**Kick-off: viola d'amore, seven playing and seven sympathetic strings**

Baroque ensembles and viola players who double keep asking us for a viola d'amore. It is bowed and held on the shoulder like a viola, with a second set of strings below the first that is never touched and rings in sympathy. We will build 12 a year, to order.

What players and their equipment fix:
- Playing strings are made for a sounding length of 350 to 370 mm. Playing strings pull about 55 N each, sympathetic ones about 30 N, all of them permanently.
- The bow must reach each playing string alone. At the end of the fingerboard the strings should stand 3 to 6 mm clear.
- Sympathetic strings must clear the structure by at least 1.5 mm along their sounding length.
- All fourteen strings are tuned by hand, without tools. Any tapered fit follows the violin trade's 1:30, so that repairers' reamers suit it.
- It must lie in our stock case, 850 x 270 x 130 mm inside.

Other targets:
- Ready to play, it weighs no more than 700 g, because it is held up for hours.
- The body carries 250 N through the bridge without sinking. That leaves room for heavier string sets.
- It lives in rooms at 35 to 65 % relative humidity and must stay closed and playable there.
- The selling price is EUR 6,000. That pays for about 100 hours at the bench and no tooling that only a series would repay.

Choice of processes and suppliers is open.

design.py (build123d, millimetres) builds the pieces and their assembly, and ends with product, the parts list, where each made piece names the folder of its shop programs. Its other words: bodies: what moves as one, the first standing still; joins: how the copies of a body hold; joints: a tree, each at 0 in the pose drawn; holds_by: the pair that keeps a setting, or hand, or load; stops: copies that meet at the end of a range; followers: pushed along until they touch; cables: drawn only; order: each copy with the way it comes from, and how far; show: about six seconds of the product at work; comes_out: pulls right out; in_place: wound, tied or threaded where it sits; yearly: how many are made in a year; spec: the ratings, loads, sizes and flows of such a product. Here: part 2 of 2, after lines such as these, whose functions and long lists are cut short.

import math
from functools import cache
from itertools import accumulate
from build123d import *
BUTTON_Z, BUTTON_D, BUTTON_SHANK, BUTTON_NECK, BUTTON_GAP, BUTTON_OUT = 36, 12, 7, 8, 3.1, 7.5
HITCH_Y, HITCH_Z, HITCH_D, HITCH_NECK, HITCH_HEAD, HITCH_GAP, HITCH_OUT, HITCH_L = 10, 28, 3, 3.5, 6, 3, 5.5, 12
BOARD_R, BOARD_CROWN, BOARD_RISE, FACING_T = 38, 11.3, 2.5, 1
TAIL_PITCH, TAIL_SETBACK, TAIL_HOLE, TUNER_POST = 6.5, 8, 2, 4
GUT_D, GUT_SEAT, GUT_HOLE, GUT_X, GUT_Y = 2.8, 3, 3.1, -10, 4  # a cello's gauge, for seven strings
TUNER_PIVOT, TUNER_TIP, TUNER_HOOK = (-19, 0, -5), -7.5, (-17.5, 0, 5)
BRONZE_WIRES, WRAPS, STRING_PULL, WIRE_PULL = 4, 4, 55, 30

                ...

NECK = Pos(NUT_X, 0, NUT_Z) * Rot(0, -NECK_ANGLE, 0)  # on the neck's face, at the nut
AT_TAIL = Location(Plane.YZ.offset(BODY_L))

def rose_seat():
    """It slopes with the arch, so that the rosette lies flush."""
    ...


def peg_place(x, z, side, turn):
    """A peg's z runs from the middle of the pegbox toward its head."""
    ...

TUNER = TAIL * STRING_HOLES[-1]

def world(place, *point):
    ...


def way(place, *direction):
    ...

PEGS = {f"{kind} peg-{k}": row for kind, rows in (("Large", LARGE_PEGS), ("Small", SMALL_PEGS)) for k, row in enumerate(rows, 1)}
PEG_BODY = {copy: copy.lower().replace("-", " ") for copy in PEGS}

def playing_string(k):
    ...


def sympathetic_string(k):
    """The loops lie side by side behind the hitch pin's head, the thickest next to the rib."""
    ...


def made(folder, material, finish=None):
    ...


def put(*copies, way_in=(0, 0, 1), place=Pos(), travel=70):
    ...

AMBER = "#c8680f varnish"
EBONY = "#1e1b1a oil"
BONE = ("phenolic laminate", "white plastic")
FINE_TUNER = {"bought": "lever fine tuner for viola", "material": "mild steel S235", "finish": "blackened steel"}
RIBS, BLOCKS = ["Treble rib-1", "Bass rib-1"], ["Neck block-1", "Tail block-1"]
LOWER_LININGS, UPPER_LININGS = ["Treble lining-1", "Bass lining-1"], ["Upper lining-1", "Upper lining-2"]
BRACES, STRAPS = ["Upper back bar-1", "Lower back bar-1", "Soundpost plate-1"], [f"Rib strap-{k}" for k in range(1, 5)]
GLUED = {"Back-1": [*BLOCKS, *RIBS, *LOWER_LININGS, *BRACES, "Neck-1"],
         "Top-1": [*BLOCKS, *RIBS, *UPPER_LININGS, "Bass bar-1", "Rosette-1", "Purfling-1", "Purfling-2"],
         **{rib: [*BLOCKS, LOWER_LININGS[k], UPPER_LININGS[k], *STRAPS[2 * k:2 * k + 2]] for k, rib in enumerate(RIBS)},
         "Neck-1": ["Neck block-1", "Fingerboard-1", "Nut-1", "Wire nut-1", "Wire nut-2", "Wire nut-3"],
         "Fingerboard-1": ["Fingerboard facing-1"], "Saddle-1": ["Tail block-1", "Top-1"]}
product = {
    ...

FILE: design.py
    "pieces": {
        "Back": made("back", "maple", AMBER), "Top": made("top", "spruce", AMBER),
        "Treble rib": made("treble_rib", "maple", AMBER), "Bass rib": made("bass_rib", "maple", AMBER),
        "Neck block": made("neck_block", "spruce"), "Tail block": made("tail_block", "maple"),
        "Treble lining": made("treble_lining", "maple"), "Bass lining": made("bass_lining", "maple"),
        "Upper lining": made("upper_lining", "maple"), "Rib strap": made("strap", "spruce"),
        "Upper back bar": made("upper_bar", "spruce"), "Lower back bar": made("lower_bar", "spruce"),
        "Soundpost plate": made("post_plate", "maple"), "Soundpost": made("soundpost", "spruce"),
        "Bass bar": made("bass_bar", "spruce"), "Rosette": made("rosette", "plywood", AMBER),
        "Purfling": made("purfling", "walnut"), "Neck": made("neck", "maple", AMBER),
        "Fingerboard": made("fingerboard", "maple", "#d99a35 varnish"), "Fingerboard facing": made("facing", "rosewood", EBONY),
        "Nut": made("nut", *BONE), "Wire nut": made("wire_nut", *BONE), "Saddle": made("saddle", *BONE),
        "Large peg": made("large_peg", "rosewood", EBONY), "Small peg": made("small_peg", "rosewood", EBONY),
        "Bridge": made("bridge", "maple"), "Tailpiece": made("tailpiece", "rosewood", EBONY),
        "End button": made("end_button", "rosewood", EBONY), "Hitch pin": made("hitch_pin", "brass C360", "brass"),
        "Tailgut": {"bought": f"tailgut cord {GUT_D}", "material": "PA6", "finish": "#efe3bd plastic"},
        "Tuner frame": {**FINE_TUNER, "threads": [{"male": True, "d": TUNER_POST, "pitch": 0.5, "from": [0, 0, 3], "to": [0, 0, -1]},
                                                  {"male": False, "d": 2.5, "pitch": 0.45, "from": [0, 0, 3], "to": [0, 0, -6.5]}]},
        "Tuner lever": FINE_TUNER,
        "Tuner nut": {**FINE_TUNER, "bought": "fine tuner nut M4x0.5", "threads": [{"male": False, "d": TUNER_POST, "pitch": 0.5, "from": [0, 0, 2], "to": [0, 0, 0]}]},
        "Tuner screw": {**FINE_TUNER, "bought": "fine tuner screw M2.5", "threads": [{"male": True, "d": 2.5, "pitch": 0.45, "from": [0, 0, 7.5], "to": [0, 0, TUNER_TIP]}]}},
    "bodies": {"frame": ["Back-1"], **{body: [copy] for copy, body in PEG_BODY.items()}, "tuner screw": ["Tuner screw-1"], "tuner lever": ["Tuner lever-1"]},
    "joins": [*([a, b, "glue"] for a, others in GLUED.items() for b in others),
              ["End button-1", "Tail block-1", "press"],  # its taper is reamed to suit, and the gut's side pull locks it
              *([f"Hitch pin-{k}", "Tail block-1", "press"] for k in (1, 2)),
              ["Bridge-1", "Top-1", "rests"],  # held down by the strings, not by its weight
              ["Soundpost-1", "Soundpost plate-1", "rests"],  # wedged between plate and top without glue
              ["Tailgut-1", "Tailpiece-1", "tie"],  # the tailpiece hangs taut between gut and strings
              ["Tailgut-1", "End button-1", "tie"]],  # only looped round it
    # A peg's grip is set by hand, by pushing its taper in as it turns; it is drawn at one such setting
    "joints": [*({"name": PEG_BODY[copy], "type": "turn-slide", "on": "frame", "moves": PEG_BODY[copy], "at": world(peg_place(*row), 0, 0, 0),
                  "axis": [0, row[2], 0], "range": [0, 40], "comes_out": True, "holds_by": [copy, "Neck-1"]} for copy, row in PEGS.items()),
               {"name": "fine tuning", "type": "screw", "on": "frame", "moves": "tuner screw", "at": world(TUNER, 0, 0, 0),
                "axis": way(TUNER, 0, 0, -1), "pitch": 0.45, "range": [-9000, 3600], "comes_out": True},
               {"name": "lever", "type": "hinge", "on": "frame", "moves": "tuner lever", "at": world(TUNER, *TUNER_PIVOT),
                "axis": way(TUNER, 0, 1, 0), "range": [-2, 15]}],
    "stops": [{"joint": "fine tuning", "at": 3600, "between": ["Tuner screw-1", "Tuner frame-1"]}],
    "followers": [{"joint": "lever", "between": ["Tuner lever-1", "Tuner screw-1"], "toward": -1}],  # the top string is its spring
    "cables": [*map(playing_string, range(7)), *map(sympathetic_string, range(7))],
    "order": [put("Back-1"), put(*BRACES, *BLOCKS), put(RIBS[0]), put(RIBS[1]), put(*LOWER_LININGS), put(*STRAPS), put(*UPPER_LININGS),
              put("Soundpost-1"),
              {"group": "belly", "steps": [put("Top-1"), put("Purfling-1", "Purfling-2"), put("Rosette-1", place=rose_seat()),
                                           put("Bass bar-1", way_in=(0, 0, -1))]},
              put("@belly"), put("Neck-1"), put("Wire nut-1"), put("Wire nut-2", "Wire nut-3", way_in=(0, 0, -1), travel=40),
              put("Fingerboard-1"), put("Fingerboard facing-1"), put("Nut-1", place=NECK), put("Saddle-1"),
              put("End button-1", "Hitch pin-1", "Hitch pin-2", way_in=(1, 0, 0)),
              *(put(*(copy for copy, row in PEGS.items() if row[2] == side), way_in=(0, side, 0)) for side in (-1, 1)),
              put("Bridge-1"),  # bridge and tailpiece stay only once the strings are on, which come last
              {"group": "tail", "steps": [put("Tailpiece-1"), put("Tuner frame-1", "Tuner lever-1", way_in=(0, 0, -1), place=TUNER, travel=25),
                                          put("Tuner nut-1", place=TUNER, travel=25), put("Tuner screw-1", place=TUNER, travel=25)]},
              put("@tail"), {"put": ["Tailgut-1"], "in_place": "tied"}],
    "show": [{"move": {"large peg 1.turn": 200, "large peg 2.turn": 200}, "seconds": 1.2},
             {"move": {f"large peg {k}.turn": 180 for k in range(3, 8)}, "seconds": 1.5},
             {"move": {f"small peg {k}.turn": -180 for k in range(1, 8)}, "seconds": 1.8},
             {"move": {"fine tuning": 2160}, "seconds": 1.5}],
    "spec": {"size": [771, 241, 116], "grams": 620,
             "loads": [{"on": "Bridge-1", "newtons": 250, "way": [0, 0, -1]},
                       {"on": "End button-1", "newtons": 7 * STRING_PULL, "way": [0, 0, 1], "at": world(AT_TAIL, 0, BUTTON_Z - BUTTON_NECK / 2, GUT_D / 2)},
                       {"on": "Hitch pin-1", "newtons": 4 * WIRE_PULL, "way": [0, 0, 1], "at": world(AT_TAIL, -HITCH_Y, HITCH_Z - HITCH_NECK / 2, HITCH_GAP / 2)},
                       {"on": "Neck-1", "newtons": 7 * (STRING_PULL + WIRE_PULL), "way": way(NECK, 1, 0, tan(BOARD_RISE)), "at": world(NECK, 0, 0, 0)}]},
}
